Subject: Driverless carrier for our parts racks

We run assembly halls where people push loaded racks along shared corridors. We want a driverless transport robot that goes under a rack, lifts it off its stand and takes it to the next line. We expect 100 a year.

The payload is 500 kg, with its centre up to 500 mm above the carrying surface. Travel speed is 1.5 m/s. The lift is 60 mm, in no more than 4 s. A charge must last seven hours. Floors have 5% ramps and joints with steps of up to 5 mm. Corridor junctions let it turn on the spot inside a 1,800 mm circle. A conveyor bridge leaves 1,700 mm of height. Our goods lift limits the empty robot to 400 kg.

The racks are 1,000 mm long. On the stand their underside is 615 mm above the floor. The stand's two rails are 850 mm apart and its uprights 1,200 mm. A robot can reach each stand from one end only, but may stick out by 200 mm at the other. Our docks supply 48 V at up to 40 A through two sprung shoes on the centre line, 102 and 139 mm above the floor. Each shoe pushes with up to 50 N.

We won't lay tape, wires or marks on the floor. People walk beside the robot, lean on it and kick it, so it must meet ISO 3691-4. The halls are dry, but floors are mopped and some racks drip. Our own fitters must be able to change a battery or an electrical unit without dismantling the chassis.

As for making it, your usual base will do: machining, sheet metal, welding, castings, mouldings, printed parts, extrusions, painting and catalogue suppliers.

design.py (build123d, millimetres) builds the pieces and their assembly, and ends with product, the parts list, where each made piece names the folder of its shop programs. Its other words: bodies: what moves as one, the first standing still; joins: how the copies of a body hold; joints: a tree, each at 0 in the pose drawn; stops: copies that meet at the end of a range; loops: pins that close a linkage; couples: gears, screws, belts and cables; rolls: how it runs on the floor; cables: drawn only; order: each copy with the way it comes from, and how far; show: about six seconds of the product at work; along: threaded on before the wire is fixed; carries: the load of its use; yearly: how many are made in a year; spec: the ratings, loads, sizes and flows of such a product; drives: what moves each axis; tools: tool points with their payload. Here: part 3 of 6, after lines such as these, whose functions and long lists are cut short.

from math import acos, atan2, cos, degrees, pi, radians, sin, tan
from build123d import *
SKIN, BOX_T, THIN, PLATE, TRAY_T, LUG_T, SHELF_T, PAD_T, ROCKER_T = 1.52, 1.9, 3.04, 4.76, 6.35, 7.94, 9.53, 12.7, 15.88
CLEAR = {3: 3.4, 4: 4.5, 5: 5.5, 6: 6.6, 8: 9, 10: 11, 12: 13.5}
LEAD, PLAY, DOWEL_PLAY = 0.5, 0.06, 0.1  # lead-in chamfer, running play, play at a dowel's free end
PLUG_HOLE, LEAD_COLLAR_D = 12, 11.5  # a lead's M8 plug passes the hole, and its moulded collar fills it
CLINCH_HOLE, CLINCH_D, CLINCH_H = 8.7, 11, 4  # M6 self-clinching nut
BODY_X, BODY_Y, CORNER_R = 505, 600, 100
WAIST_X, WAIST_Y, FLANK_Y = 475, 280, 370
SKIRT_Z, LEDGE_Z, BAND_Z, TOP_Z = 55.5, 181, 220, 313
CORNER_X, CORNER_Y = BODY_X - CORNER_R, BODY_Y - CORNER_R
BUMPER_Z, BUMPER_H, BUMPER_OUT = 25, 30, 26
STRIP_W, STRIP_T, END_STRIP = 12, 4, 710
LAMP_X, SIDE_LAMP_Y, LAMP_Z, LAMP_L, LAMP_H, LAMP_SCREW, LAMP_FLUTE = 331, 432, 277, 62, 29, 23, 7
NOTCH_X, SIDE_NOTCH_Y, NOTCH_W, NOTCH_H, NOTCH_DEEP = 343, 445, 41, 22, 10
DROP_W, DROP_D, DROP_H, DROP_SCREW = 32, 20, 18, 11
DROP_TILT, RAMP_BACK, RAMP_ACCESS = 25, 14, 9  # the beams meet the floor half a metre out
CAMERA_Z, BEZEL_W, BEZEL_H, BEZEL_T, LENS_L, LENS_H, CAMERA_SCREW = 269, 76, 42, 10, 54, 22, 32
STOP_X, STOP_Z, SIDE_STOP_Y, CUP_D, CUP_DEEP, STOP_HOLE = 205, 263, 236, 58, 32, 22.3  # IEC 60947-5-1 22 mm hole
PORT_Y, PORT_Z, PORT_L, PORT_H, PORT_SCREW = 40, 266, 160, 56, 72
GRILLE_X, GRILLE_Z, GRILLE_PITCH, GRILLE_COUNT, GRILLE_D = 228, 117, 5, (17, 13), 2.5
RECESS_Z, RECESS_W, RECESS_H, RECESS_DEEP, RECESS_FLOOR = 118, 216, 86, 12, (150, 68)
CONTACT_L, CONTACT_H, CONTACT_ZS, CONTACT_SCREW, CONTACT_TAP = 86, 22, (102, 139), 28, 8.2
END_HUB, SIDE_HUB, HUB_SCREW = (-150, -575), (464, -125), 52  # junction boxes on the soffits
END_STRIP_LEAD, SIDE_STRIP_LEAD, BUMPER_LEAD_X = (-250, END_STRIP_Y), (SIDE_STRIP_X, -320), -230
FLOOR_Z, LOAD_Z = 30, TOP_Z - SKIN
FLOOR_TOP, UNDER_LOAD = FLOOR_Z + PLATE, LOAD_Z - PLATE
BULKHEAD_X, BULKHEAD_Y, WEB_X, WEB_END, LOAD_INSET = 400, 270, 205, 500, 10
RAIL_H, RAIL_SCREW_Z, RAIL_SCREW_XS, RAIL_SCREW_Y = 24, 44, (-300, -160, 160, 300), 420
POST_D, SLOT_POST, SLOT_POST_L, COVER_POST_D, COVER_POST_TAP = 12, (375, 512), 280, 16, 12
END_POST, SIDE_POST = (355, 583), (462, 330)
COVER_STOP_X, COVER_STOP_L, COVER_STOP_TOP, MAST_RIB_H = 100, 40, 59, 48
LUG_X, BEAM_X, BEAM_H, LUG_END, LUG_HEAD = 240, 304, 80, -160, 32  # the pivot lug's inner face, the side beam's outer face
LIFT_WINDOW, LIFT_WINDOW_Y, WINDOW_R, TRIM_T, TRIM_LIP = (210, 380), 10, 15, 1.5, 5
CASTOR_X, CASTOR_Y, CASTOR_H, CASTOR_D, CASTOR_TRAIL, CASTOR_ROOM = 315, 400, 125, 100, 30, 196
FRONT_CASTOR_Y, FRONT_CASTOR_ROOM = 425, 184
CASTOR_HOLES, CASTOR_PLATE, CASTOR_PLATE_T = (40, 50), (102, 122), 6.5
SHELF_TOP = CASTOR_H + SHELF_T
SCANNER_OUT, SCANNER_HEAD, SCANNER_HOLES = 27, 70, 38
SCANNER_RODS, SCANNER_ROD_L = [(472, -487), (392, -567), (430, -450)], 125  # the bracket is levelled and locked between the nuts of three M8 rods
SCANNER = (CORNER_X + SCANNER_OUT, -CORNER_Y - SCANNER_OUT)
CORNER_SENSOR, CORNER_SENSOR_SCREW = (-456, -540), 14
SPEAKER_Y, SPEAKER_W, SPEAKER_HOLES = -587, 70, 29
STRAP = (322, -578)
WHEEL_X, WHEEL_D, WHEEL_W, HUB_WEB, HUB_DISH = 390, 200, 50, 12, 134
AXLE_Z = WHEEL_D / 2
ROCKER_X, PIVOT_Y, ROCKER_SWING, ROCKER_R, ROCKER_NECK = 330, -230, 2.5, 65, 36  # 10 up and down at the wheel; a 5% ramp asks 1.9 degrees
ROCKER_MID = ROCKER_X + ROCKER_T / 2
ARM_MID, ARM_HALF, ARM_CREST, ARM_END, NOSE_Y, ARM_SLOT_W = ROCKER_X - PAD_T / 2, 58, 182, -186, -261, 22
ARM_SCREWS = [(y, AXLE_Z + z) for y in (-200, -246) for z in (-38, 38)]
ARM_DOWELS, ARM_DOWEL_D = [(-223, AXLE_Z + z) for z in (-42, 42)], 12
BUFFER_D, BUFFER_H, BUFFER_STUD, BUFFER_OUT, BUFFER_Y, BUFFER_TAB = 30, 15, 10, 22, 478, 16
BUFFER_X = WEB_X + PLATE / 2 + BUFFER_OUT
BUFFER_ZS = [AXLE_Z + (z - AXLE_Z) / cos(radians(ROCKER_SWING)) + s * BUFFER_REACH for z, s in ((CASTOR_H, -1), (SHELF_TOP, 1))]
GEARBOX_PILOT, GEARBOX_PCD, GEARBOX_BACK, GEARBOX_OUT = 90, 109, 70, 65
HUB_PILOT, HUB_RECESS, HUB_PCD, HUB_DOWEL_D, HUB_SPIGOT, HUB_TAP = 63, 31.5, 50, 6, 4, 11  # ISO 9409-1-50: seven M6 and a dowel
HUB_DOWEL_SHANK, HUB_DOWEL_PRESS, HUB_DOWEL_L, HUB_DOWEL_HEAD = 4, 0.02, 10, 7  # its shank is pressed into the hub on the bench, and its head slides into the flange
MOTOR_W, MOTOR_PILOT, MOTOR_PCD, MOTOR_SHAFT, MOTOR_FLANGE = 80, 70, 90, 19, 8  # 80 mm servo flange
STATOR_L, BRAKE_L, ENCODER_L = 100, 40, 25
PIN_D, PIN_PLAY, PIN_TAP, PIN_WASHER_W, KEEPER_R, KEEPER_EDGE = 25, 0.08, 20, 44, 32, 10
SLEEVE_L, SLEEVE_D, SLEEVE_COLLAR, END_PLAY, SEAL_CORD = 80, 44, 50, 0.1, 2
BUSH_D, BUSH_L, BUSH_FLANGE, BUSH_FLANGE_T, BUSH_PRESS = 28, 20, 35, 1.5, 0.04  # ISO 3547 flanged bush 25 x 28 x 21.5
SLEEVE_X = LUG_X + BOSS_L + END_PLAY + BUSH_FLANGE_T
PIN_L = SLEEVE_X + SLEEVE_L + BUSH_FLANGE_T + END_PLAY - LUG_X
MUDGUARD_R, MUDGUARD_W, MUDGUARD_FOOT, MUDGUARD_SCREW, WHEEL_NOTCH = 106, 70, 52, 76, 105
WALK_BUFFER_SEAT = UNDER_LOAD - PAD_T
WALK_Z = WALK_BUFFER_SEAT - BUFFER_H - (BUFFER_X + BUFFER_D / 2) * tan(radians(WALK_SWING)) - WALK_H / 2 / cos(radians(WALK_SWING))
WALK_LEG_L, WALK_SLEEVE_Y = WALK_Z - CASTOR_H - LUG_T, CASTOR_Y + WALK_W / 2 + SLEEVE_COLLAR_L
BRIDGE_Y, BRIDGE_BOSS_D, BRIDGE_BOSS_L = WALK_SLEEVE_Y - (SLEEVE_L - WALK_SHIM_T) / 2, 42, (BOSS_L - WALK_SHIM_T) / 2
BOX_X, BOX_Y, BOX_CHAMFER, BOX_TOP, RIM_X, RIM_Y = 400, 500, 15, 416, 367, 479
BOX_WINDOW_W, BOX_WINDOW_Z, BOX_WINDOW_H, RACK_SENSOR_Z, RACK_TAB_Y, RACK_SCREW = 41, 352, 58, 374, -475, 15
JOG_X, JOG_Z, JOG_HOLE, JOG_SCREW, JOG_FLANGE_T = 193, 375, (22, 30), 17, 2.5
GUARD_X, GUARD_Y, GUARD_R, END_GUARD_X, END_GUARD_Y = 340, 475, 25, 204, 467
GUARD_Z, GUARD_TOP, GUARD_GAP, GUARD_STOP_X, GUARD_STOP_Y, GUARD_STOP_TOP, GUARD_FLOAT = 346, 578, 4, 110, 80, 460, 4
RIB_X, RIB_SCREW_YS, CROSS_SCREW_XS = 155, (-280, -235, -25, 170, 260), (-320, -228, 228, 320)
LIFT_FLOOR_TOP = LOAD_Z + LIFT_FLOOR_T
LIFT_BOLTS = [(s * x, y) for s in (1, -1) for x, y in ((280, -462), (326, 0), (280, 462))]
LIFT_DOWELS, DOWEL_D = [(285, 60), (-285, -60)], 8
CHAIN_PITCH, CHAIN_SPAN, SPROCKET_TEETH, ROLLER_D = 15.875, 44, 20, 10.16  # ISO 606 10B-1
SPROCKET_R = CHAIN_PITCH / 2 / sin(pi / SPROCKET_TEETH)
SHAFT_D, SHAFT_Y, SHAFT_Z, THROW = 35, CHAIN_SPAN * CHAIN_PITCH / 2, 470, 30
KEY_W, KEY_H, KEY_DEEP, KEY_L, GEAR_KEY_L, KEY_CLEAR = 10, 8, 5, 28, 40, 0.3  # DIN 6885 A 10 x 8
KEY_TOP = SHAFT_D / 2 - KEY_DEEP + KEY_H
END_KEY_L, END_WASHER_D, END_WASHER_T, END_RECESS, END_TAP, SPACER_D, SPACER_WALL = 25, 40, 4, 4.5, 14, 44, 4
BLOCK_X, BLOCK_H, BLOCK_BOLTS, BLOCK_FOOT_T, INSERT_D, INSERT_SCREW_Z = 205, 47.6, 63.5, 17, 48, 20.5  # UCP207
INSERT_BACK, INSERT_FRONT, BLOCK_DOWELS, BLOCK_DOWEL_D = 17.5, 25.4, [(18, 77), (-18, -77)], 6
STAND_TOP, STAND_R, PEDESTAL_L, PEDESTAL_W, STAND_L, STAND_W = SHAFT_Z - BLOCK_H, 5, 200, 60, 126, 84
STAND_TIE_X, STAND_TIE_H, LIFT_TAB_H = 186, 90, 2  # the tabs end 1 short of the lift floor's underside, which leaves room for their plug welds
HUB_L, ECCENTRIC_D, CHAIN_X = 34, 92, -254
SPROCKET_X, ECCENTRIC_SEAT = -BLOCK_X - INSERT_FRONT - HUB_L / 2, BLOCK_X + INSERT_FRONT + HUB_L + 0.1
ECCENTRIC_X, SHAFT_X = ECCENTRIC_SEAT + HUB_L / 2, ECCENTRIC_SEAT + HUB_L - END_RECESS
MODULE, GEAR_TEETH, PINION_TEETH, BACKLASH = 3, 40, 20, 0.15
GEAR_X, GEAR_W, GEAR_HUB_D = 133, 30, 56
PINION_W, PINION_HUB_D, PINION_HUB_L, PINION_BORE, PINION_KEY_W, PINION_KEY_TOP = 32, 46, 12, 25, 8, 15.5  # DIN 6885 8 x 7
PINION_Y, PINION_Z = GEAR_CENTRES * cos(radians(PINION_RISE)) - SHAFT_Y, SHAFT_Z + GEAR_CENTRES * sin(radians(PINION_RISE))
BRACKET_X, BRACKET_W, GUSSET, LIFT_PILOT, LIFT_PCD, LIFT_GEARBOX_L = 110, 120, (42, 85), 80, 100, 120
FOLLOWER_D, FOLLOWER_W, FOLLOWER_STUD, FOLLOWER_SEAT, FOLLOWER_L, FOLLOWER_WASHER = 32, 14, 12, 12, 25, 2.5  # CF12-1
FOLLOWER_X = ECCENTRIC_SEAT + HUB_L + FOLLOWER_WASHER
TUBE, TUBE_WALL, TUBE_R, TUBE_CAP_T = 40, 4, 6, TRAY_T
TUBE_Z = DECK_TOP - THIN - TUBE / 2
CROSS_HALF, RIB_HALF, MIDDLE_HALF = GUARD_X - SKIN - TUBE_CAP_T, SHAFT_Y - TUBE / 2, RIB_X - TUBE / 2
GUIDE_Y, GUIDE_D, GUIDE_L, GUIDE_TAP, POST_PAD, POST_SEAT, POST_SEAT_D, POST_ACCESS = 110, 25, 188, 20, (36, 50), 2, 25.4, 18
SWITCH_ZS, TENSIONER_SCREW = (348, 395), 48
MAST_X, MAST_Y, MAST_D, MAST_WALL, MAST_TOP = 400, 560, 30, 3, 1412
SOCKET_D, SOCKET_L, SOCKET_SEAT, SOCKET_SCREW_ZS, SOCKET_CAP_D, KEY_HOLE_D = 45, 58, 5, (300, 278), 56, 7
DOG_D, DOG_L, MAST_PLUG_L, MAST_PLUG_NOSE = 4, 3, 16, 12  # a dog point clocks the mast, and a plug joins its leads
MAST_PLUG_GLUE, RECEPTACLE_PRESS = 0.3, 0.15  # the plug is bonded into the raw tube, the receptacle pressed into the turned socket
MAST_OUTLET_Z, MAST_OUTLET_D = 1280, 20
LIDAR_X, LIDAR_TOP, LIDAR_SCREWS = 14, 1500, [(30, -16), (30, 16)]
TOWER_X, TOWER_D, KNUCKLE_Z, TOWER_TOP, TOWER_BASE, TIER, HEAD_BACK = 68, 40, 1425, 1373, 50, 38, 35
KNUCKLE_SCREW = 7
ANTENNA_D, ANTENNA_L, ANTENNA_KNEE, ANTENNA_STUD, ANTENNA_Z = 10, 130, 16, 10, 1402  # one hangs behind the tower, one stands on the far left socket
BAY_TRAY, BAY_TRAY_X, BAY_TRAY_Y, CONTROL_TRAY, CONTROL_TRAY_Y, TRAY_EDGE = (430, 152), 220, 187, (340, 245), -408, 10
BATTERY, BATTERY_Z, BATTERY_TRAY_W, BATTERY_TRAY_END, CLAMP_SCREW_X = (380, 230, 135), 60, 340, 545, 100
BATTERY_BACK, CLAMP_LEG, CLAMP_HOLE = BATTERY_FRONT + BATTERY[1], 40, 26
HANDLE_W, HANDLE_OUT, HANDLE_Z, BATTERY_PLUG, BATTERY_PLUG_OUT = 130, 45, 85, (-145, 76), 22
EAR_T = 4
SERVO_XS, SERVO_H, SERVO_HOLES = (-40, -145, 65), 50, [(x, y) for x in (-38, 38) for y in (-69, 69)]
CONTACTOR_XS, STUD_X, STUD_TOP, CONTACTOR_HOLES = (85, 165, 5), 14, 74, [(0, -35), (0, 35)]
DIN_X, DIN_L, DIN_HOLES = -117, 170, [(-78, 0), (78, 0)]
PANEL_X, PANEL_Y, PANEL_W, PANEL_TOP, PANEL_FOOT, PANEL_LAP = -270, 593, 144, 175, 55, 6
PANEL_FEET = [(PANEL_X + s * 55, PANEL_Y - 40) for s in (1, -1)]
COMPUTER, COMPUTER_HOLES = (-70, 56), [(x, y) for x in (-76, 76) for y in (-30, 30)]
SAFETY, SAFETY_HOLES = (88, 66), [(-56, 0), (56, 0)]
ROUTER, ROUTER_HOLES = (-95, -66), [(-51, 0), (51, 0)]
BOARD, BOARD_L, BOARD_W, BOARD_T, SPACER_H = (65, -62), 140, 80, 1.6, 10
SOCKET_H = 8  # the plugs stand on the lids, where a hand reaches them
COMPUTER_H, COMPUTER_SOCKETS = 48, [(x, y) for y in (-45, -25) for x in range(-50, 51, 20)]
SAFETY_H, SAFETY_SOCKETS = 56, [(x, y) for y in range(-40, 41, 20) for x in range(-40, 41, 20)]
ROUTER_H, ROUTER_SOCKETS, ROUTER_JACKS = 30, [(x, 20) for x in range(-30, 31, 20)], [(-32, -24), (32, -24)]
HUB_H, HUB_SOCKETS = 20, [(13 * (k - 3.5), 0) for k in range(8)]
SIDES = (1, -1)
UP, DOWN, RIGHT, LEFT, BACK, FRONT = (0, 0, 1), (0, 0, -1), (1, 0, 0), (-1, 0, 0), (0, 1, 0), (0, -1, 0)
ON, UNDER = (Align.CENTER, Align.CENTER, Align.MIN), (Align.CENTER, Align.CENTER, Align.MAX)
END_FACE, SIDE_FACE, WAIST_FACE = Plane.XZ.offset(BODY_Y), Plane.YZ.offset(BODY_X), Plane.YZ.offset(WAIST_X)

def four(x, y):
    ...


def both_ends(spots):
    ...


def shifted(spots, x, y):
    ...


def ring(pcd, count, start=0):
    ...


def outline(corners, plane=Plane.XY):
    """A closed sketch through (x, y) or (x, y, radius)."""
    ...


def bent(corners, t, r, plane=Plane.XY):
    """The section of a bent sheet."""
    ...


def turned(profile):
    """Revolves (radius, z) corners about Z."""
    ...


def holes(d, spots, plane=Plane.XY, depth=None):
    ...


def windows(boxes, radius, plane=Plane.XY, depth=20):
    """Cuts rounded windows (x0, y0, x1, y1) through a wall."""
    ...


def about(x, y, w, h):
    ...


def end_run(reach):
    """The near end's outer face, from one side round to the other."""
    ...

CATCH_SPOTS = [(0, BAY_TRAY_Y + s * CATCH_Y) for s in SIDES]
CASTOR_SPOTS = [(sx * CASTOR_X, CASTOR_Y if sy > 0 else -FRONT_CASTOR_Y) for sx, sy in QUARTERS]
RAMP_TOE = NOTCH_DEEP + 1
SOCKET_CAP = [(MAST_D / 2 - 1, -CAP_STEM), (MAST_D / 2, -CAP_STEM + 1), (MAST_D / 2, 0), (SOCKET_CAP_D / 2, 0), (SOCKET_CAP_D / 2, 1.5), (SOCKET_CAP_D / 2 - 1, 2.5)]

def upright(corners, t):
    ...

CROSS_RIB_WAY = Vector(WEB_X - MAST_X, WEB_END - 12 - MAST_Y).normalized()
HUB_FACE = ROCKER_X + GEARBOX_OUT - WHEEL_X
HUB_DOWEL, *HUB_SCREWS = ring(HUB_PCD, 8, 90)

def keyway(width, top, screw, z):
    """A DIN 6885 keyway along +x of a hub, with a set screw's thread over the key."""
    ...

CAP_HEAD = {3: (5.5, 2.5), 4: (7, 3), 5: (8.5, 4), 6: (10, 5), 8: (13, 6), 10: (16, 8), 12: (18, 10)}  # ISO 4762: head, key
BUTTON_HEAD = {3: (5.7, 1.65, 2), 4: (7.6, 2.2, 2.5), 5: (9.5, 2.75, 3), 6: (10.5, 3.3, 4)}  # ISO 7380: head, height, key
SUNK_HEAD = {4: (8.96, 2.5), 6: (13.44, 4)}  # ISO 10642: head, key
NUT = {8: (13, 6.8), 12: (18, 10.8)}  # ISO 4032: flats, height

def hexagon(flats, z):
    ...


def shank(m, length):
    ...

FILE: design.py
def make_cap_screw(m, length):
    d, key = CAP_HEAD[m]
    with BuildPart() as screw:
        turned([*shank(m, length), (m / 2, 0), (d / 2, 0), (d / 2, m), (0, m)])
        extrude(hexagon(key, m), amount=-0.55 * m, mode=Mode.SUBTRACT)
    return screw.part


def make_button_screw(m, length):
    d, high, key = BUTTON_HEAD[m]
    with BuildPart() as screw:
        turned([*shank(m, length), (m / 2, 0), (d / 2, 0), (d / 2, 0.15 * high), (0.38 * d, 0.7 * high), (0.21 * d, high), (0, high)])
        extrude(hexagon(key, high), amount=-0.6 * high, mode=Mode.SUBTRACT)
    return screw.part


def make_countersunk_screw(m, length):
    d, key = SUNK_HEAD[m]
    with BuildPart() as screw:
        turned([*shank(m, length), (m / 2, (m - d) / 2), (d / 2, 0), (0, 0)])
        extrude(hexagon(key, 0), amount=-0.6 * key, mode=Mode.SUBTRACT)
    return screw.part


def make_end_washer():
    """Its countersink takes an M6 head flush."""
    with BuildPart() as washer:
        Cylinder(END_WASHER_D / 2, END_WASHER_T, align=UNDER)
        CounterSinkHole(CLEAR[6] / 2, SUNK_HEAD[6][0] / 2, counter_sink_angle=90)
    return washer.part


def make_tapping_screw(d, length):
    with BuildPart() as screw:
        turned([(0, -length), (0.1 * d, -length), (d / 2, 0.8 * d - length), (d / 2, 0), (0.95 * d, 0), (0.95 * d, 0.48 * d), (0.62 * d, 0.83 * d), (0, 0.83 * d)])
        with Locations((0, 0, 0.83 * d)), PolarLocations(0, 2, angular_range=180):
            Box(d, 0.2 * d, d, mode=Mode.SUBTRACT)
    return screw.part


def make_set_screw(m, length):
    with BuildPart() as screw:
        turned([*shank(m, length), (m / 2, 0), (0, 0)])
        extrude(hexagon(m / 2, 0), amount=-m / 2, mode=Mode.SUBTRACT)
    return screw.part


def make_dog_screw():
    """ISO 4028 M6 x 12."""
    with BuildPart() as screw:
        turned([(0, -12), (DOG_D / 2 - 0.3, -12), ((DOG_D - PLAY) / 2, -11.7), ((DOG_D - PLAY) / 2, DOG_L - 12), (2.4, DOG_L - 12), (3, DOG_L - 11.4), (3, 0), (0, 0)])
        extrude(hexagon(3, 0), amount=-3, mode=Mode.SUBTRACT)
    return screw.part


def make_nut(m, flats, high):
    with BuildPart() as nut:
        extrude(hexagon(flats, 0), amount=high)
        Hole(m / 2)
    return nut.part


def make_threaded_rod(m, length):
    with BuildPart() as stud:
        Cylinder(m / 2, length, align=UNDER)
    return stud.part


def make_lock_nut():
    """ISO 7040 M12."""
    with BuildPart() as nut:
        extrude(hexagon(NUT[12][0], 0), amount=NUT[12][1])
        with Locations((0, 0, NUT[12][1])):
            Cone(8.45, 7.2, 3.6, align=ON)
        Hole(12 / 2)
    return nut.part


def make_clinch_nut():
    with BuildPart() as nut:
        turned([(3, -0.9), (CLINCH_HOLE / 2, -0.9), (CLINCH_HOLE / 2, 0), (CLINCH_D / 2, 0), (CLINCH_D / 2, CLINCH_H), (3, CLINCH_H)])
    return nut.part


def make_tube(outside, inside, high):
    """Washers and sleeves."""
    with BuildPart() as part:
        Cylinder(outside / 2, high, align=ON)
        Hole(inside / 2)
    return part.part


def make_buffer():
    with BuildPart() as buffer:
        turned([*shank(10, BUFFER_STUD), (5, 0), (BUFFER_D / 2, 0), (BUFFER_D / 2, BUFFER_H), (0, BUFFER_H)])
    return buffer.part


def make_pin(d, start, end):
    """Dowels and the reflector."""
    lead = min(d / 10, (end - start) / 3)
    with BuildPart() as pin:
        turned([(0, start), (d / 2 - lead, start), (d / 2, start + lead), (d / 2, end - lead), (d / 2 - lead, end), (0, end)])
    return pin.part


def make_wheel_dowel():
    """Its head stops on the hub's seat, and is shut in by the flange; its origin is the shoulder."""
    r, head = (HUB_DOWEL_SHANK + HUB_DOWEL_PRESS) / 2, (HUB_DOWEL_D - DOWEL_PLAY) / 2
    with BuildPart() as pin:
        turned([(0, -HUB_DOWEL_L), (r - LEAD, -HUB_DOWEL_L), (r, 2 * LEAD - HUB_DOWEL_L), (r, 0), (head, 0), (head, HUB_DOWEL_HEAD - 2 * LEAD), (head - LEAD, HUB_DOWEL_HEAD), (0, HUB_DOWEL_HEAD)])
    return pin.part


def make_key(length):
    with BuildPart() as key:
        with BuildSketch():
            SlotOverall(length, KEY_W)
        extrude(amount=KEY_H)
    return key.part


def make_spacer():
    with BuildPart() as spacer:
        extrude(hexagon(5.5, 0), amount=SPACER_H)
        Cylinder(1.5, 5.5, align=UNDER)
        holes(3, [(0, 0)], Plane.XY.offset(SPACER_H), 7)
    return spacer.part


def block(length, width, start, end, radius=2, at=(0, 0), mode=Mode.ADD):
    """A rounded box from z = start to end."""
    with BuildSketch(Plane.XY.offset(start)) as sketch:
        with Locations(at):
            RectangleRounded(length, width, radius)
    extrude(sketch.sketch, amount=end - start, mode=mode)


def make_edge_trim(length, width, t=PLATE, dam=0):
    """A rubber channel, laid round a cable window; a dam stands up from it."""
    with BuildPart() as trim:
        for grow, half, rise, mode in ((TRIM_LIP, t / 2 + TRIM_T, dam, Mode.ADD), (TRIM_LIP + 1, t / 2, 0, Mode.SUBTRACT), (0, t / 2, 0, Mode.ADD), (-TRIM_T, t, dam, Mode.SUBTRACT)):
            block(length + 2 * grow, width + 2 * grow, -half, half + rise, WINDOW_R + grow, mode=mode)
    return trim.part


def rod(d, start, end, at=(0, 0), mode=Mode.ADD):
    with Locations((*at, start)):
        Cylinder(d / 2, end - start, align=ON, mode=mode)


def sockets(spots, z, d=12):
    with Locations(Plane.XY.offset(z)), Locations(*spots):
        Cylinder(d / 2, SOCKET_H, align=ON)


# ================================================================ bought drives
MOTOR_HOLES, MOTOR_TAP, MOTOR_TAIL = ring(MOTOR_PCD, 4, 45), 15, STATOR_L + BRAKE_L + ENCODER_L
POWER_PLUG = (0, MOTOR_W / 2 + 16, 16 - STATOR_L)
ENCODER_PLUGS = [(s * 10, MOTOR_W / 2 + 8, ENCODER_L / 2 - MOTOR_TAIL) for s in SIDES]  # one for the drive, one for the safety controller


def socket_on_top(plug, width):
    with Locations((plug[0], plug[1] - 10, plug[2])):
        Box(width, 20, width)


def make_motor_stator():
    with BuildPart() as stator:
        block(MOTOR_W, MOTOR_W, -STATOR_L, 0, 5)
        holes(15, MOTOR_HOLES, Plane.XY.offset(-STATOR_L), STATOR_L - MOTOR_FLANGE)
        with Locations(Plane.XY.offset(-MOTOR_FLANGE)), Locations(*four(MOTOR_W / 2 - 4, MOTOR_W / 2 - 4)):
            Box(14, 14, STATOR_L, align=UNDER, mode=Mode.SUBTRACT)
        rod(MOTOR_PILOT - PLAY, 0, 3)
        socket_on_top(POWER_PLUG, 22)
        holes(CLEAR[6], MOTOR_HOLES)
        rod(46, 12 - STATOR_L, -18, mode=Mode.SUBTRACT)
        rod(20 + PLAY, -20, 3, mode=Mode.SUBTRACT)
        Hole((15 + PLAY) / 2)
    return stator.part


def make_motor_rotor():
    with BuildPart() as rotor:
        turned([(0, 35), (MOTOR_SHAFT / 2 - LEAD, 35), (MOTOR_SHAFT / 2, 35 - LEAD), (MOTOR_SHAFT / 2, 5), (10, 5), (10, -18.2), (22.5, -18.2),
                (22.5, 12.2 - STATOR_L), (7.5, 12.2 - STATOR_L), (7.5, 6 - MOTOR_TAIL), (0, 6 - MOTOR_TAIL)])
        with Locations((MOTOR_SHAFT / 2 - 0.5, 0, 20)):
            Box(6, 6, 22)  # DIN 6885 6 x 6
    return rotor.part


def make_motor_brake():
    with BuildPart() as brake:
        rod(74, -STATOR_L - BRAKE_L, -STATOR_L)
        Hole(15.5 / 2)
    return brake.part


def make_motor_encoder():
    with BuildPart() as encoder:
        rod(68, -MOTOR_TAIL, ENCODER_L - MOTOR_TAIL)
        for plug in ENCODER_PLUGS:
            socket_on_top(plug, 16)
        rod(15.5, 5 - MOTOR_TAIL, 0, mode=Mode.SUBTRACT)
    return encoder.part


def motor_adapter(face):
    """The input end of a planetary gearbox, from its motor face on."""
    block(MOTOR_W, MOTOR_W, face, face + 30, 5)
    holes(6, MOTOR_HOLES, Plane.XY.offset(face), MOTOR_TAP)
    for d, deep in ((MOTOR_PILOT, 3.5), (34 + PLAY, 40.2), (15, 50)):
        rod(d, face, face + deep, mode=Mode.SUBTRACT)


def carrier(face, end):
    rod(66, face + 50, end)
    rod(15, face + 50, face + 80.5, mode=Mode.SUBTRACT)


def make_gearbox_input():
    """The clamp hub and sun shaft; its origin is the motor face."""
    with BuildPart() as sun:
        turned([(0, 80), (7, 80), (7, 40), (17, 40), (17, 5), (MOTOR_SHAFT / 2, 5), (MOTOR_SHAFT / 2, 36), (0, 36)])
        Box(MOTOR_SHAFT / 2 + 2.8, 6, 36, align=(Align.MIN, Align.CENTER, Align.MIN), mode=Mode.SUBTRACT)
    return sun.part


def make_wheel_gearbox():
    with BuildPart() as case:
        turned([(0, 30 - GEARBOX_BACK), (45, 30 - GEARBOX_BACK), (45, -10), (61, -10), (61, 0), ((GEARBOX_PILOT - PLAY) / 2, 0),
                ((GEARBOX_PILOT - PLAY) / 2, ROCKER_T + 2), (44, ROCKER_T + 4), (44, GEARBOX_OUT - 8), (0, GEARBOX_OUT - 8)])
        motor_adapter(-GEARBOX_BACK)
        rod(66 + PLAY, 49.8 - GEARBOX_BACK, GEARBOX_OUT, mode=Mode.SUBTRACT)
        holes(6, ring(GEARBOX_PCD, 6, 30))
    return case.part


def make_wheel_flange():
    face = Plane.XY.offset(GEARBOX_OUT)
    with BuildPart() as flange:
        carrier(-GEARBOX_BACK, GEARBOX_OUT - 7)
        rod(HUB_PILOT - PLAY, GEARBOX_OUT - 7, GEARBOX_OUT)
        holes(HUB_RECESS, [(0, 0)], face, 6)
        holes(6, HUB_SCREWS, face, HUB_TAP)
        holes(HUB_DOWEL_D, [HUB_DOWEL], face, 8)
    return flange.part


def make_lift_gearbox():
    with BuildPart() as case:
        turned([(0, 30 - LIFT_GEARBOX_L), (57.5, 30 - LIFT_GEARBOX_L), (57.5, 0), ((LIFT_PILOT - PLAY) / 2, 0), ((LIFT_PILOT - PLAY) / 2, 4), (0, 4)])
        motor_adapter(-LIFT_GEARBOX_L)
        rod(66 + PLAY, 49.8 - LIFT_GEARBOX_L, -19.8, mode=Mode.SUBTRACT)
        rod(35 + PLAY, -20, 4, mode=Mode.SUBTRACT)
        holes(10, ring(LIFT_PCD, 4, 45), depth=18)
    return case.part


PINION_X = GEAR_X + (GEAR_W + PINION_W) / 2


def make_lift_output():
    shoulder = PINION_X - PINION_W - PINION_HUB_L - BRACKET_X
    with BuildPart() as output:
        carrier(-LIFT_GEARBOX_L, -20)
        rod(35, -20, shoulder)
        rod(PINION_BORE, shoulder, PINION_X - BRACKET_X + 1)
        with Locations((PINION_KEY_TOP - 3.5, 0, shoulder + 1)):
            Box(7, PINION_KEY_W, 40, align=ON)
    return output.part


def make_pillow_block():
    """Its origin lies on the shaft's axis, which is z; y is up."""
    with BuildPart() as housing:
        with Locations((0, BLOCK_FOOT_T / 2 - BLOCK_H)):
            Box(167, BLOCK_FOOT_T, 48)
        Cylinder(46, 32)
        upright([(-47, BLOCK_FOOT_T - BLOCK_H), (47, BLOCK_FOOT_T - BLOCK_H), (44, 0), (-44, 0)], 24)
        Hole((INSERT_D + PLAY) / 2)
        windows([about(s * BLOCK_BOLTS, 0, 20, 17) for s in SIDES], 8, Plane.XZ.offset(BLOCK_H), BLOCK_FOOT_T + 1)
        holes(BLOCK_DOWEL_D + PLAY, [(y, x) for x, y in BLOCK_DOWELS], Plane.XZ)  # the dowels set the mesh of the gears and the chain's centres
    return housing.part


INSERT_SCREWS = ring(SHAFT_D - PLAY + 12, 3, 30)[:2]


def make_bearing_insert():
    with BuildPart() as insert:
        rod(INSERT_D, -INSERT_BACK, INSERT_FRONT)
        Hole(SHAFT_D / 2)
        for x, y in INSERT_SCREWS:
            holes(6, [(0, 0)], Plane((x, y, INSERT_SCREW_Z), z_dir=(x, y, 0)).offset(2), 10)
    return insert.part


def make_sprocket():
    """A roller's seat lies on +x."""
    with BuildPart() as sprocket:
        with BuildSketch(Plane.XY.offset(SPROCKET_X - CHAIN_X - 4.5)):
            Circle(SPROCKET_R + 3)
            with PolarLocations(SPROCKET_R, SPROCKET_TEETH):
                Circle(ROLLER_D / 2 + 0.03, mode=Mode.SUBTRACT)
                Polygon((-2.5, -4.4), (5, -8), (5, 8), (-2.5, 4.4), align=None, mode=Mode.SUBTRACT)
        extrude(amount=9)
        rod(60, -HUB_L / 2, HUB_L / 2)
        Hole(SHAFT_D / 2)
        keyway(KEY_W, KEY_TOP, 8, -8)
    return sprocket.part


def make_chain():
    """Its rollers between two rows of link plates; x runs from shaft to shaft."""
    rollers = [(s * (k * CHAIN_PITCH - SHAFT_Y), s * SPROCKET_R) for s in SIDES for k in range(CHAIN_SPAN)]
    rollers += both_ends(shifted(ring(2 * SPROCKET_R, SPROCKET_TEETH, 90)[SPROCKET_TEETH // 2 + 1:] + [(0, SPROCKET_R)], SHAFT_Y, 0))
    with BuildPart() as chain:
        with BuildSketch(Plane.XY.offset(4.85), Plane.XY.offset(-8.35)):
            SlotCenterToCenter(2 * SHAFT_Y, 2 * SPROCKET_R + 14)
            SlotCenterToCenter(2 * SHAFT_Y, 2 * SPROCKET_R - 14, mode=Mode.SUBTRACT)
        extrude(amount=3.5)
        with Locations(*rollers):
            Cylinder(ROLLER_D / 2, 9.7)
    return chain.part


def make_tensioner():
    with BuildPart() as tensioner:
        block(26, 2 * TENSIONER_SCREW + 20, 0, 6)
        block(20, 64, 6, SHAFT_Z - SPROCKET_R - 7 - LIFT_FLOOR_TOP, 3)
        holes(CLEAR[6], [(0, s * TENSIONER_SCREW) for s in SIDES])
    return tensioner.part


def make_follower_stud():
    with BuildPart() as stud:
        turned([(0, -FOLLOWER_L), (FOLLOWER_STUD / 2, -FOLLOWER_L), (FOLLOWER_STUD / 2, 0), (10.5, 0), (10.5, FOLLOWER_W + 1.2), (0, FOLLOWER_W + 1.2)])
        extrude(hexagon(6, FOLLOWER_W + 1.2), amount=-6, mode=Mode.SUBTRACT)
    return stud.part


def make_follower_roller():
    with BuildPart() as roller:
        rod(FOLLOWER_D, 0.6, FOLLOWER_W + 0.6)
        Hole((21 + PLAY) / 2)
    return roller.part


def make_castor_plate():
    with BuildPart() as plate:
        block(*CASTOR_PLATE, CASTOR_H - CASTOR_PLATE_T, CASTOR_H, 10)
        rod(50, CASTOR_D + 8, CASTOR_H - CASTOR_PLATE_T)
        holes(CLEAR[8], four(*CASTOR_HOLES))
    return plate.part


def make_castor_fork():
    crown = CASTOR_H - CASTOR_PLATE_T - 0.2
    with BuildPart() as fork:
        rod(86, CASTOR_D + 3, crown)
        leg = [(-30, CASTOR_D + 4), (38 - CASTOR_TRAIL, CASTOR_D / 2 - 16, 12), (CASTOR_TRAIL + 20, CASTOR_D / 2 - 16, 12), (38, CASTOR_D + 4)]
        extrude(outline(leg, Plane.YZ), amount=7, both=True)
        rod(50 + PLAY, CASTOR_D + 7.8, crown, mode=Mode.SUBTRACT)
        holes(14 + PLAY, [(CASTOR_TRAIL, CASTOR_D / 2)], Plane.YZ)
    return fork.part


def make_castor_wheels():
    half = [(7, 7.3), (16, 7.3), (16, 8), (CASTOR_D / 2, 8, 3), (CASTOR_D / 2, 33, 3), (38, 33), (36, 28), (14, 28), (14, 33), (0, 33)]
    with BuildPart() as wheels:
        turned(half + [(c[0], -c[1], *c[2:]) for c in half[::-1]])
    return wheels.part


# ================================================================ bought lamps, buttons and sensors
LEAD_COLLAR = 6  # moulded round each lead where it passes through a wall


def make_bumper():
    """A safety edge, bent to the end of the body."""
    side, nose, r = FLANK_Y + 2, -BODY_X - BUMPER_OUT, BUMPER_H / 2 - 1
    with BuildPart() as bumper:
        with BuildLine() as path:
            FilletPolyline(*end_run(side), radius=CORNER_R)
        section = [(-BODY_X, BUMPER_Z), (-BODY_X, BUMPER_Z + BUMPER_H), (nose, BUMPER_Z + BUMPER_H, r), (nose, BUMPER_Z, r)]
        sweep(outline(section, Plane.XZ.offset(side)), path.wire())
        holes(5, [(x, RAIL_SCREW_Z) for x in RAIL_SCREW_XS], END_FACE, 10)
        for s in SIDES:
            holes(5, [(-RAIL_SCREW_Y, RAIL_SCREW_Z)], Plane.YZ.offset(s * BODY_X), 10)
        with Locations(END_FACE), Locations((BUMPER_LEAD_X, RAIL_SCREW_Z)):
            Cylinder(LEAD_COLLAR_D / 2, LEAD_COLLAR, align=UNDER)
    return bumper.part


LAMP_SEAT = 7


def make_lamp_base():
    with BuildPart() as base:
        block(LAMP_L, LAMP_H, 0, LAMP_SEAT, LAMP_H / 2 - 0.5)
        rod(LEAD_COLLAR_D, -LEAD_COLLAR, 0)
        holes(CLEAR[3], [(s * LAMP_SCREW, 0) for s in SIDES])
    return base.part


def make_lamp_lens():
    with BuildPart() as lens:
        block(LAMP_L - 6, LAMP_H - 6, LAMP_SEAT, 16, LAMP_H / 2 - 4)
        fillet(lens.edges().group_by(Axis.Z)[-1], 3)
        with Locations(*[(s * (LAMP_SCREW + 1), 0) for s in SIDES]):
            Box(12, LAMP_H, 40, mode=Mode.SUBTRACT)
        with Locations((0, 0, 18)), GridLocations(LAMP_FLUTE, 0, 4, 1):
            Cylinder(3, LAMP_H, rotation=(90, 0, 0), mode=Mode.SUBTRACT)
    return lens.part


def make_stop_head():
    with BuildPart() as head:
        turned([(0, -14), (11, -14), (11, 0), (14.5, 0), (14.5, 9), (10, 9), (10, 15), (20, 17), (20, 27, 3), (0, 30)])
    return head.part

def make_stop_block():
    with BuildPart() as contacts:
        rod(29, -SKIN - 12, -SKIN)
        block(30, 36, -46, -SKIN - 12)
        rod(22, -15, 0, mode=Mode.SUBTRACT)
    return contacts.part


def make_depth_camera():
    """Its origin lies on the inner face of the band."""
    with BuildPart() as camera:
        block(2 * CAMERA_SCREW + 10, LENS_H + 6, -2, 0, 4)
        block(LENS_L, LENS_H, -22, SKIN + BEZEL_T - 2, LENS_H / 2 - 0.2)
        holes(CLEAR[3], [(s * CAMERA_SCREW, 0) for s in SIDES])
        holes(10, [(-14, 0), (16, 0)], Plane.XY.offset(SKIN + BEZEL_T - 2), 1)
    return camera.part


def make_drop_sensor():
    with BuildPart() as sensor:
        block(DROP_W, DROP_D, 0, DROP_H, 1.5)
        holes(3, [(s * DROP_SCREW, 0) for s in SIDES], depth=8)
        holes(8, [(-5, DROP_H / 2), (6, DROP_H / 2)], Plane.XZ.offset(DROP_D / 2), 1)
    return sensor.part


def make_junction_box():
    with BuildPart() as box:
        block(2 * HUB_SCREW + 12, 16, 0, HUB_H)
        sockets(HUB_SOCKETS, HUB_H, 8)
        holes(3, [(s * HUB_SCREW, 0) for s in SIDES], depth=8)
    return box.part


def make_light_strip(length, lead):
    """It hangs under the soffit, and its light falls on the ledge."""
    with BuildPart() as strip:
        Box(length, STRIP_W, STRIP_T, align=UNDER)
        rod(LEAD_COLLAR_D, 0, LEAD_COLLAR, (lead, 0))
    return strip.part


def make_service_port():
    with BuildPart() as port:
        block(PORT_L, PORT_H, 0, 3, 6)
        block(PORT_L - 32, PORT_H - 8, 3, 10, 4)
        block(PORT_L - 42, PORT_H - 18, -18, 0, 3)
        holes(CLEAR[3], [(s * PORT_SCREW, 0) for s in SIDES])
    return port.part


SCANNER_PLUG = (-40, -40, 18)


def make_scanner():
    """It looks along +x."""
    with BuildPart() as scanner:
        block(76, 76, 0, LEDGE_Z - SKIN - 3 - SHELF_TOP - PLATE, 8)
        base = LEDGE_Z - SHELF_TOP - PLATE
        turned([(0, base - 5), (SCANNER_HEAD / 2, base - 5), (SCANNER_HEAD / 2, base + 4), (27, base + 4), (33, base + 34), (33, base + 40), (0, base + 40)])
        with Locations(Plane(SCANNER_PLUG, z_dir=(1, 1, 0))):
            Cylinder(6, 12, align=ON)
        holes(4, ring(2 * SCANNER_HOLES, 4, 45), depth=10)
    return scanner.part


def make_corner_sensor():
    with BuildPart() as sensor:
        block(44, 44, -42, 0, 8)
        turned([(0, -42), (24, -42), (24, -50), (20, -76), (0, -76)])
        holes(4, [(0, s * CORNER_SENSOR_SCREW) for s in SIDES], depth=10)
    return sensor.part


def make_rack_sensor():
    with BuildPart() as sensor:
        block(20, 38, 0, 12)
        rod(18, 12, 20)
        holes(3, [(0, s * RACK_SCREW) for s in SIDES], depth=9)
    return sensor.part


def make_jog_switch():
    w, h = JOG_HOLE[0] - 0.3, JOG_HOLE[1] - 0.3
    with BuildPart() as switch:
        block(27, 38, 0, JOG_FLANGE_T, 2)
        block(2 * JOG_SCREW + 10, 12, 0, JOG_FLANGE_T, 5)
        block(w, h, -18, 0, 0.6)
        extrude(outline([(-13, 2), (13, 2), (13, 7), (0, 4), (-13, 7)], Plane.YZ), amount=8, both=True)
        holes(CLEAR[3], [(s * JOG_SCREW, 0) for s in SIDES])
    return switch.part


SWITCH_REACH = STAND_L / 2 - GUIDE_D / 2 - 1.5


def make_proximity_switch():
    """With its lock nut, which bears on z = 0."""
    with BuildPart() as switch:
        rod(12, -SWITCH_REACH, 16)
        extrude(hexagon(17, 0), amount=4)
    return switch.part


def make_speaker():
    with BuildPart() as speaker:
        block(SPEAKER_W, SPEAKER_W, -8, 0, 5)
        turned([(0, -8), (30, -8), (20, -20), (20, -32), (0, -32)])
        Cone(8, 28, 7, align=UNDER, mode=Mode.SUBTRACT)
        holes(4, four(SPEAKER_HOLES, SPEAKER_HOLES))
    return speaker.part


def make_earth_strap():
    with BuildPart() as strap:
        extrude(bent([(8, 0), (-16, 0), (-16, -FLOOR_Z)], 2, 2, Plane.YZ), amount=8, both=True)
        Hole(CLEAR[4] / 2)
    return strap.part


LIDAR_Z = MAST_TOP + PLATE
LIDAR_WAIST, LIDAR_SHOULDER = 1435 - LIDAR_Z, 1463 - LIDAR_Z


def make_lidar_base():
    with BuildPart() as base:
        block(46, 46, 0, LIDAR_WAIST, 4)
        holes(3, shifted(LIDAR_SCREWS, -LIDAR_X, 0), depth=8)
    return base.part


def make_lidar_body():
    with BuildPart() as body:
        block(52, 52, LIDAR_WAIST, LIDAR_SHOULDER, 8)
    return body.part


def make_lidar_hood():
    with BuildPart() as hood:
        turned([(0, LIDAR_SHOULDER), (21, LIDAR_SHOULDER), (15.5, LIDAR_TOP - LIDAR_Z, 2), (0, LIDAR_TOP - LIDAR_Z)])
    return hood.part


def make_tower_base():
    """It hangs from its knuckle, whose axis is the origin."""
    top = TOWER_TOP - KNUCKLE_Z
    with BuildPart() as base:
        turned([(0, -10), (8, -10), (8, -22), (12, -26), (12, top + 4), (TOWER_D / 2, top), (TOWER_D / 2, top - TOWER_BASE), (0, top - TOWER_BASE)])
        with Locations(Plane.XZ.offset(PLATE - HEAD_BACK)):
            Cylinder(14, HEAD_BACK - PLATE + 12, align=ON)
        holes(6, [(0, KNUCKLE_SCREW)], Plane.XZ.offset(PLATE - HEAD_BACK), 14)
    return base.part


def make_tower_ring(high):
    with BuildPart() as tier:
        Cylinder(TOWER_D / 2, high, align=UNDER)
        chamfer(tier.edges().filter_by(GeomType.CIRCLE), 0.6)
    return tier.part


MAST_BORE = MAST_D - 2 * MAST_WALL


def make_mast_plug():
    """It sits in the tube's foot, which is its origin; a flat on its nose keys it."""
    with BuildPart() as plug:
        rod(16, -MAST_PLUG_NOSE, 0)
        with Locations((0, 7, 0)):
            Box(16, 2, MAST_PLUG_NOSE, align=(Align.CENTER, Align.MIN, Align.MAX), mode=Mode.SUBTRACT)
        rod(MAST_BORE - MAST_PLUG_GLUE, 0, MAST_PLUG_L)
    return plug.part


def make_mast_receptacle():
    """It is pressed into the socket from below; the mast's foot is its origin."""
    with BuildPart() as receptacle:
        rod(MAST_BORE + RECEPTACLE_PRESS, -SOCKET_SEAT, -LEAD)
        rod(MAST_D, -MAST_PLUG_NOSE - 4, -SOCKET_SEAT)
        rod(16.2, -MAST_PLUG_NOSE - LEAD, 0, mode=Mode.SUBTRACT)
        with Locations((0, 7.1, -LEAD)):
            Box(10, 2, MAST_PLUG_NOSE, align=(Align.CENTER, Align.MIN, Align.MAX))
    return receptacle.part


def make_grommet():
    """A plain ring through the tube's wall at the cable outlet."""
    with BuildPart() as grommet:
        rod(MAST_OUTLET_D, MAST_D / 2 - 7, MAST_D / 2 + 2)
        Hole(MAST_OUTLET_D / 2 - 2)
    return grommet.part


# ================================================================ bought electrics
def make_battery():
    """Its handle and its 120 A plug face the rear cover."""
    back = BATTERY[1] / 2
    with BuildPart() as battery:
        block(BATTERY[0], BATTERY[1], 0, BATTERY[2], 8)
        with Locations((BATTERY_PLUG[0], back + BATTERY_PLUG_OUT / 2, BATTERY_PLUG[1])):
            Box(44, BATTERY_PLUG_OUT, 48)
        bow = [(HANDLE_W / 2, back), (HANDLE_W / 2, back + HANDLE_OUT), (-HANDLE_W / 2, back + HANDLE_OUT), (-HANDLE_W / 2, back)]
        extrude(bent(bow, 8, 10, Plane.XY.offset(HANDLE_Z)), amount=8, both=True)
        holes(6, [(s * CLAMP_SCREW_X, CLAMP_HOLE) for s in SIDES], Plane.XZ.offset(-back), 12)
    return battery.part


def eared(length, width, high, spots):
    """A case on a base plate with fixing holes."""
    block(max(length, 2 * max(x for x, y in spots) + 10), max(width, 2 * max(y for x, y in spots) + 10), 0, EAR_T)
    block(length, width, EAR_T, high, 3)
    holes(CLEAR[4], spots)


def make_servo_drive():
    with BuildPart() as drive:
        eared(100, 124, 38, SERVO_HOLES)
        for y in (-50, 0, 50):
            block(84, 16, 38, SERVO_H, 1, (0, y))  # plugs: motor, encoder and switches; bus and safe torque off; supply
    return drive.part


def make_contactor():
    with BuildPart() as contactor:
        block(20, 82, 0, EAR_T, 8)
        rod(56, 0, 58)
        block(2 * STUD_X + 20, 20, 58, STUD_TOP, 6)  # the cover over its studs
        holes(CLEAR[4], CONTACTOR_HOLES)
    return contactor.part


def make_eared_unit(length, width, high, spots):
    """The fuse block, the brake chopper, the precharge resistor and the release battery."""
    with BuildPart() as unit:
        eared(length, width, high, spots)
    return unit.part


def make_panel_unit(unit, width, deep, nose):
    """It stands behind the switch panel, whose face is z = 0, and its nose comes through."""
    x, z, d, reach = unit
    with BuildPart() as case:
        block(width, 2 * reach + 10, -THIN - deep, -THIN)
        rod(d - 0.5, -THIN, 2)
        block(*nose[:2], 2, nose[2], 1)
        holes(3, [(0, s * reach) for s in SIDES], Plane.XY.offset(-THIN), 8)
    return case.part


def make_din_rail():
    """IEC 60715, 35 x 7.5."""
    with BuildPart() as rail:
        half = [(13.5, 0), (13.5, 6.5), (17.5, 6.5), (17.5, 7.5), (12.5, 7.5), (12.5, 1)]
        extrude(outline(half + [(-y, z) for y, z in half[::-1]], Plane.YZ), amount=DIN_L / 2, both=True)
        holes(CLEAR[4], DIN_HOLES)
    return rail.part


def make_rail_unit(width, length, high):
    """A case that clips on the 35 mm rail, with a step for its terminals at each end."""
    half = [(17.5, 7.5), (17.5, 6.5), (16.9, 6.5), (17.5, 3), (length / 2, 3), (length / 2, high - 18), (length / 2 - 18, high - 18), (length / 2 - 18, high)]
    with BuildPart() as unit:
        extrude(outline(half + [(-y, z) for y, z in half[::-1]], Plane.YZ), amount=width / 2, both=True)
    return unit.part


def make_computer():
    with BuildPart() as computer:
        eared(140, 110, COMPUTER_H, COMPUTER_HOLES)
        with Locations((0, 20, COMPUTER_H)), GridLocations(12, 1, 11, 1):
            Box(4, 64, 10, align=ON)
        sockets(COMPUTER_SOCKETS, COMPUTER_H)
    return computer.part


def make_safety_controller():
    with BuildPart() as controller:
        eared(100, 100, SAFETY_H, SAFETY_HOLES)
        sockets(SAFETY_SOCKETS, SAFETY_H)
    return controller.part


def make_router():
    with BuildPart() as router:
        eared(90, 70, ROUTER_H, ROUTER_HOLES)
        sockets(ROUTER_SOCKETS, ROUTER_H)
        sockets(ROUTER_JACKS, ROUTER_H, 8)
    return router.part


def make_antenna(folded):
    """Its lead comes out through its stud; folded at its knuckle, the whip points along -y."""
    with BuildPart() as antenna:
        rod(6, -ANTENNA_STUD, 0)
        rod(ANTENNA_D + 3, 0, ANTENNA_KNEE + ANTENNA_D / 2 + 1)
        with Locations(Plane((0, 0, ANTENNA_KNEE), z_dir=FRONT if folded else UP)):
            Cone(ANTENNA_D / 2, ANTENNA_D / 2 - 1, ANTENNA_L, align=ON)
    return antenna.part


# ================================================================ where the copies stand
def at(x, y, z, way=UP, x_way=None):
    """A place with the piece's z along way; on an upright face its y points up."""
    x_way = x_way or (RIGHT if way[2] else (-way[1], way[0], 0))
    return Location(Plane((x, y, z), x_dir=x_way, z_dir=way))


def level(spots, z, way=UP):
    return [at(x, y, z, way) for x, y in spots]


def upon(places, spots, z=0, way=UP):
    """Places in the coordinates of other pieces."""
    return [place * at(x, y, z, way) for place in places for x, y in spots]


def turned_round(places):
    """The same places again at the other end of the robot."""
    return [Rot(0, 0, a) * place for a in (0, 180) for place in places]


def spun(places, angle):
    return [place * Rot(0, 0, angle) for place in places]


HOME, MIDDLE = [Location()], [(0, 0)]
ENDS = turned_round(HOME)  # the far end and the left side repeat the near end and the right side
ROCKER_FACES = [at(s * ROCKER_X, 0, AXLE_Z, (s, 0, 0)) for s in SIDES]
WHEELS = upon(ROCKER_FACES, MIDDLE, WHEEL_X - ROCKER_X)
SLEEVES = [at(s * SLEEVE_X, PIVOT_Y, AXLE_Z, (s, 0, 0)) for s in SIDES] + [at(0, WALK_SLEEVE_Y, WALK_Z, FRONT)]  # the third pivot is the walking beam's
SLEEVE_ENDS = [sleeve * at(0, 0, z, way) for sleeve in SLEEVES for z, way in ((SLEEVE_L, DOWN), (0, UP))]
BOSSES = [at(s * LUG_X, PIVOT_Y, AXLE_Z, (s, 0, 0)) for s in SIDES]
PIN_ENDS = [at(s * x, PIVOT_Y, AXLE_Z, (s * way, 0, 0), BACK) for x, way in ((LUG_X, -1), (LUG_X + PIN_L, 1)) for s in SIDES]  # the inner ends, then the outer
PIN_ENDS += [at(0, BRIDGE_Y + PIN_L / 2, WALK_Z, BACK, RIGHT)]
BRIDGE_BOSSES = [at(0, BRIDGE_Y + s * PIN_L / 2, WALK_Z, (0, -s, 0)) for s in SIDES]  # rear, front
MUDGUARDS = upon(ROCKER_FACES, MIDDLE, ROCKER_T)
BUFFER_SEATS = [at(s * BUFFER_X, -BUFFER_Y, z - way * BUFFER_H, (0, 0, way), (s, 0, 0)) for z, way in zip(BUFFER_ZS, SIDES) for s in SIDES]  # the lower two, then the upper
BUFFER_SEATS += [at(s * BUFFER_X, CASTOR_Y, WALK_BUFFER_SEAT, DOWN, (s, 0, 0)) for s in (-1, 1)]  # over the walking beam
LIFT_FACE = [at(BRACKET_X, PINION_Y, PINION_Z, RIGHT)]
MOTORS = upon(ROCKER_FACES, MIDDLE, -GEARBOX_BACK) + spun(upon(LIFT_FACE, MIDDLE, -LIFT_GEARBOX_L), -90)
MESH = 180 / PINION_TEETH  # the pinion's gap faces the gear's tooth
CASTORS = level(CASTOR_SPOTS, 0)
LIFT_CORNERS = [(sx, sy) for sy in (-1, 1) for sx in SIDES]  # the front shaft's two, then the rear shaft's
BLOCKS = [at(sx * BLOCK_X, sy * SHAFT_Y, SHAFT_Z, (sx, 0, 0)) for sx, sy in LIFT_CORNERS]
BLOCK_SPOTS = [(sx * BLOCK_X, sy * SHAFT_Y + k * BLOCK_BOLTS) for sx, sy in LIFT_CORNERS for k in SIDES]
FOLLOWERS = [at(sx * FOLLOWER_X, sy * SHAFT_Y, SHAFT_Z - THROW, (sx, 0, 0)) for sx, sy in LIFT_CORNERS]
SHAFT_ENDS = [at(sx * (SHAFT_X + END_WASHER_T), sy * SHAFT_Y, SHAFT_Z, (sx, 0, 0)) for sx, sy in LIFT_CORNERS]
GUIDES = [at(sx * RIB_X, sy * GUIDE_Y, STAND_TOP, UP, (sy, 0, 0)) for sx, sy in LIFT_CORNERS]
GUIDE_SPOTS = [(sx * RIB_X, sy * GUIDE_Y) for sx, sy in LIFT_CORNERS]
TENSIONER_SPOTS = [(CHAIN_X, s * TENSIONER_SCREW) for s in SIDES]
TUBE_ENDS = [at(sx * CROSS_HALF, sy * SHAFT_Y, TUBE_Z, (sx, 0, 0)) for sx, sy in LIFT_CORNERS]
TUBE_ENDS += [at(sx * RIB_X, sy * (END_GUARD_Y - SKIN - TUBE_CAP_T), TUBE_Z, (0, sy, 0)) for sx, sy in LIFT_CORNERS]
CORNERS = [Location((x, y, 0), angle) for (x, y), angle in zip(four(CORNER_X, CORNER_Y), (0, 180, 90, -90))]
SCANNERS = turned_round([at(*SCANNER, SHELF_TOP + PLATE, UP, (1, -1, 0))])
ROD_SPOTS = both_ends(SCANNER_RODS)
CORNER_SENSORS = turned_round([at(*CORNER_SENSOR, UNDER_LOAD)])
SPEAKER = [at(GRILLE_X, SPEAKER_Y, GRILLE_Z, FRONT)]
LAMPS = turned_round([at(s * LAMP_X, -BODY_Y, LAMP_Z, FRONT) for s in SIDES]) + turned_round([at(BODY_X, s * SIDE_LAMP_Y, LAMP_Z, RIGHT) for s in SIDES])
RAMP_TOES = (turned_round([at(s * NOTCH_X, RAMP_TOE - BODY_Y, BAND_Z + SKIN) for s in SIDES])
             + turned_round([at(BODY_X - RAMP_TOE, s * SIDE_NOTCH_Y, BAND_Z + SKIN, UP, BACK) for s in SIDES]))
DROP_SENSORS = [toe * Rot(DROP_TILT, 0, 0) * Pos(0, DROP_D / 2, SKIN) for toe in RAMP_TOES]
JUNCTIONS = turned_round([at(*END_HUB, BAND_Z + SKIN)]) + turned_round([at(*SIDE_HUB, BAND_Z + SKIN, UP, BACK)])
STOPS = turned_round([at(STOP_X, SKIN + CUP_DEEP - BODY_Y, STOP_Z, FRONT)]) + turned_round([at(WAIST_X, s * SIDE_STOP_Y, STOP_Z, RIGHT) for s in SIDES])
CAMERAS = turned_round([at(0, SKIN - BODY_Y, CAMERA_Z, FRONT)])
PORTS = turned_round([at(WAIST_X, PORT_Y, PORT_Z, RIGHT)])
CONTACTS = [at(0, RECESS_DEEP - BODY_Y, z, BACK) for z in CONTACT_ZS]
RACK_SENSOR = [at(0, RACK_TAB_Y, RACK_SENSOR_Z, FRONT)]
MAST_SPOTS = [(MAST_X, MAST_Y), (MAST_X, -MAST_Y), (-MAST_X, -MAST_Y), (-MAST_X, MAST_Y)]
LIDAR = [at(MAST_X + LIDAR_X, MAST_Y, LIDAR_Z)]
ANTENNAS = [at(MAST_X + TOWER_X, MAST_Y + HEAD_BACK, ANTENNA_Z, BACK), at(*MAST_SPOTS[3], TOP_Z + SOCKET_CAP[-1][1])]
JOG = [at(JOG_X, -BOX_Y, JOG_Z, FRONT)]
DRIVE_TRAY, POWER_TRAY, BRAIN_TRAY = ([at(x, y, FLOOR_TOP)] for x, y in ((BAY_TRAY_X, BAY_TRAY_Y), (-BAY_TRAY_X, BAY_TRAY_Y), (0, CONTROL_TRAY_Y)))


def tower(tiers):
    return [at(MAST_X + TOWER_X, MAST_Y, TOWER_TOP - TOWER_BASE - tiers * TIER)]


def pair(half):
    return [(s * half, 0) for s in SIDES]


def on_panel(spots):
    return [at(x, PANEL_Y, z, BACK) for x, z, *sizes in spots]


def on_rockers(spots):
    """Places on the outer faces of both rockers."""
    return [at(s * (ROCKER_X + ROCKER_T), y, z, (s, 0, 0)) for s in SIDES for y, z in spots]


PLACES = {
    # frame
    "Floor plate": level(MIDDLE, FLOOR_Z),
    "Load plate": level(MIDDLE, UNDER_LOAD),
    "Bulkhead": [at(0, BULKHEAD_Y, 0, FRONT)],
    "Front bulkhead": [at(0, -BULKHEAD_Y, 0, FRONT)],
    "Web": [at(s * WEB_X, 0, 0, RIGHT) for s in (-1, 1)],
    "Front web": [at(s * WEB_X, 0, 0, LEFT) for s in SIDES],
    "Beam bridge": level([(0, BRIDGE_Y)], WALK_Z),
    "Bridge boss": BRIDGE_BOSSES,
    "Boss rib": [at(0, BRIDGE_Y + s * (PIN_L / 2 - THIN), WALK_Z, (-s, 0, 0)) for s in SIDES],
    "Pivot lug": [at(s * (LUG_X + TRAY_T / 2), 0, 0, RIGHT) for s in SIDES],
    "Side beam": [at(s * (BEAM_X - TRAY_T / 2), 0, 0, RIGHT) for s in SIDES],
    "Pivot boss": BOSSES,
    "Thread pad": level(LIFT_BOLTS, UNDER_LOAD - PAD_T),
    "Buffer pad": upon(BUFFER_SEATS, MIDDLE, -PAD_T),
    "Slot post": level(four(*SLOT_POST), FLOOR_Z),
    "Cover post": level(four(*END_POST) + four(*SIDE_POST), LEDGE_Z - SKIN),
    "Tray catch": [at(x, y, FLOOR_TOP, FRONT) for x, y in CATCH_SPOTS],
    "Bumper rail": ENDS,
    "Cover stop": turned_round([at(s * COVER_STOP_X, 2 * THIN - BODY_Y, FLOOR_TOP, FRONT) for s in SIDES]),
    "Long mast rib": [at(MAST_X - PLATE / 2, MAST_Y - SOCKET_D / 2, UNDER_LOAD, LEFT)],
    "Cross mast rib": [at(*(Vector(MAST_X, MAST_Y, UNDER_LOAD) + CROSS_RIB_WAY * SOCKET_D / 2), (CROSS_RIB_WAY.Y, -CROSS_RIB_WAY.X, 0))],
    "Mast socket": [at(x, y, LOAD_Z, UP, (-y, 0, 0)) for x, y in MAST_SPOTS],
    "Battery tray": HOME,
    "Clinch nut": (level([(s * CLAMP_SCREW_X, BATTERY_BACK + CLAMP_HOLE) for s in SIDES], BATTERY_Z - THIN, DOWN) + level(TENSIONER_SPOTS, LOAD_Z, DOWN)
                   + level(PANEL_FEET, FLOOR_TOP + THIN) + upon(PIN_ENDS[4:], [(KEEPER_R, 0)], -THIN, DOWN)),
    "Speaker tab": SPEAKER,
    "Lift dowel": level(LIFT_DOWELS, UNDER_LOAD),
    "Bumper": ENDS,
    "Bumper screw": turned_round([*[at(x, THIN - BODY_Y, RAIL_SCREW_Z, BACK) for x in RAIL_SCREW_XS],
                                  *[at(s * (BODY_X - THIN), -RAIL_SCREW_Y, RAIL_SCREW_Z, (-s, 0, 0)) for s in SIDES]]),
    "Earth strap": level([STRAP], FLOOR_Z),
    "Strap screw": level([STRAP], FLOOR_Z - 2, DOWN),
    "Castor plate": CASTORS,
    "Castor fork": CASTORS,
    "Castor wheels": [at(x, y + CASTOR_TRAIL, CASTOR_D / 2, RIGHT) for x, y in CASTOR_SPOTS],
    "Castor screw": upon(CASTORS, four(*CASTOR_HOLES), CASTOR_H - CASTOR_PLATE_T, DOWN),
    # walking beam: left, then right
    "Walking beam": level([(0, CASTOR_Y)], WALK_Z),
    "Beam leg": [at(s * CASTOR_X, CASTOR_Y, WALK_Z, UP, (s, 0, 0)) for s in (-1, 1)],
    "Castor shelf": level([(s * CASTOR_X, CASTOR_Y) for s in (-1, 1)], CASTOR_H),
    "Beam shim": upon(BRIDGE_BOSSES[:1], MIDDLE, BRIDGE_BOSS_L),
    # drive modules: right, then left; the third motor lifts
    "Rocker": [at(s * ROCKER_MID, 0, AXLE_Z, RIGHT) for s in SIDES],
    "Pivot sleeve": SLEEVES,
    "Pivot bush": SLEEVE_ENDS,
    "Pivot seal": upon(SLEEVE_ENDS, MIDDLE, -(BUSH_FLANGE_T + END_PLAY) / 2),
    "Pivot pin": BOSSES + BRIDGE_BOSSES[:1],
    "Pivot washer": PIN_ENDS,
    "Pivot screw": upon(PIN_ENDS, MIDDLE, TRAY_T),
    "Keeper screw": upon(PIN_ENDS[:2] + PIN_ENDS[4:], [(KEEPER_R, 0)], TRAY_T),
    "Buffer": BUFFER_SEATS,
    "Castor arm": [at(s * ARM_MID, 0, 0, RIGHT) for s in SIDES],
    "Castor pad": [at(s * CASTOR_X, -FRONT_CASTOR_Y, z, (0, 0, s), (s, 0, 0)) for s, z in zip(SIDES, (CASTOR_H, SHELF_TOP))],

    "Arm dowel": upon(on_rockers(ARM_DOWELS), MIDDLE, 0, DOWN),
    "Arm screw": on_rockers(ARM_SCREWS),
    "Mudguard": MUDGUARDS,
    "Mudguard wall": MUDGUARDS,
    "Mudguard screw": upon(MUDGUARDS, pair(MUDGUARD_SCREW), SKIN),
    "Wheel gearbox": ROCKER_FACES,
    "Wheel gearbox input": MOTORS[:2],
    "Wheel flange": ROCKER_FACES,
    "Wheel gearbox screw": upon(ROCKER_FACES, ring(GEARBOX_PCD, 6, 30), ROCKER_T),
    "Wheel hub": WHEELS,
    "Tyre": WHEELS,
    "Wheel screw": upon(WHEELS, HUB_SCREWS, HUB_FACE + HUB_WEB),
    "Wheel dowel": upon(WHEELS, [HUB_DOWEL], HUB_FACE, DOWN),
    "Motor stator": MOTORS,
    "Motor rotor": MOTORS,
    "Motor brake": MOTORS,
    "Motor encoder": MOTORS,
    "Motor screw": upon(MOTORS, MOTOR_HOLES, -MOTOR_FLANGE, DOWN),
    # lift base
    "Lift floor": level(MIDDLE, LOAD_Z),
    "Box front": HOME,
    "Box rear": ENDS[1:],
    "Box rim": level(MIDDLE, BOX_TOP - BOX_T),
    "Box ledge": ENDS,
    "Box seal": level(MIDDLE, LOAD_Z),
    "Box pane": [at(0, BOX_T - BOX_Y, BOX_WINDOW_Z + BOX_WINDOW_H / 2 - 1.5, BACK)],
    "Guard stop": turned_round([at(GUARD_X, s * GUARD_STOP_Y, 0, FRONT) for s in SIDES] + [at(s * GUARD_STOP_X, END_GUARD_Y, 0, RIGHT) for s in SIDES]),
    "Pedestal": level([(sx * BLOCK_X, sy * SHAFT_Y) for sx, sy in LIFT_CORNERS], STAND_TOP),
    "Stringer": [at(s * (BLOCK_X + (PEDESTAL_W + THIN) / 2), 0, 0, RIGHT) for s in SIDES],
    "Guide stand": GUIDES,
    "Stand tie": [at(x, y, LIFT_FLOOR_TOP, RIGHT) for x, y in four(STAND_TIE_X, (SHAFT_Y - PEDESTAL_L / 2 + GUIDE_Y + STAND_L / 2) / 2)],
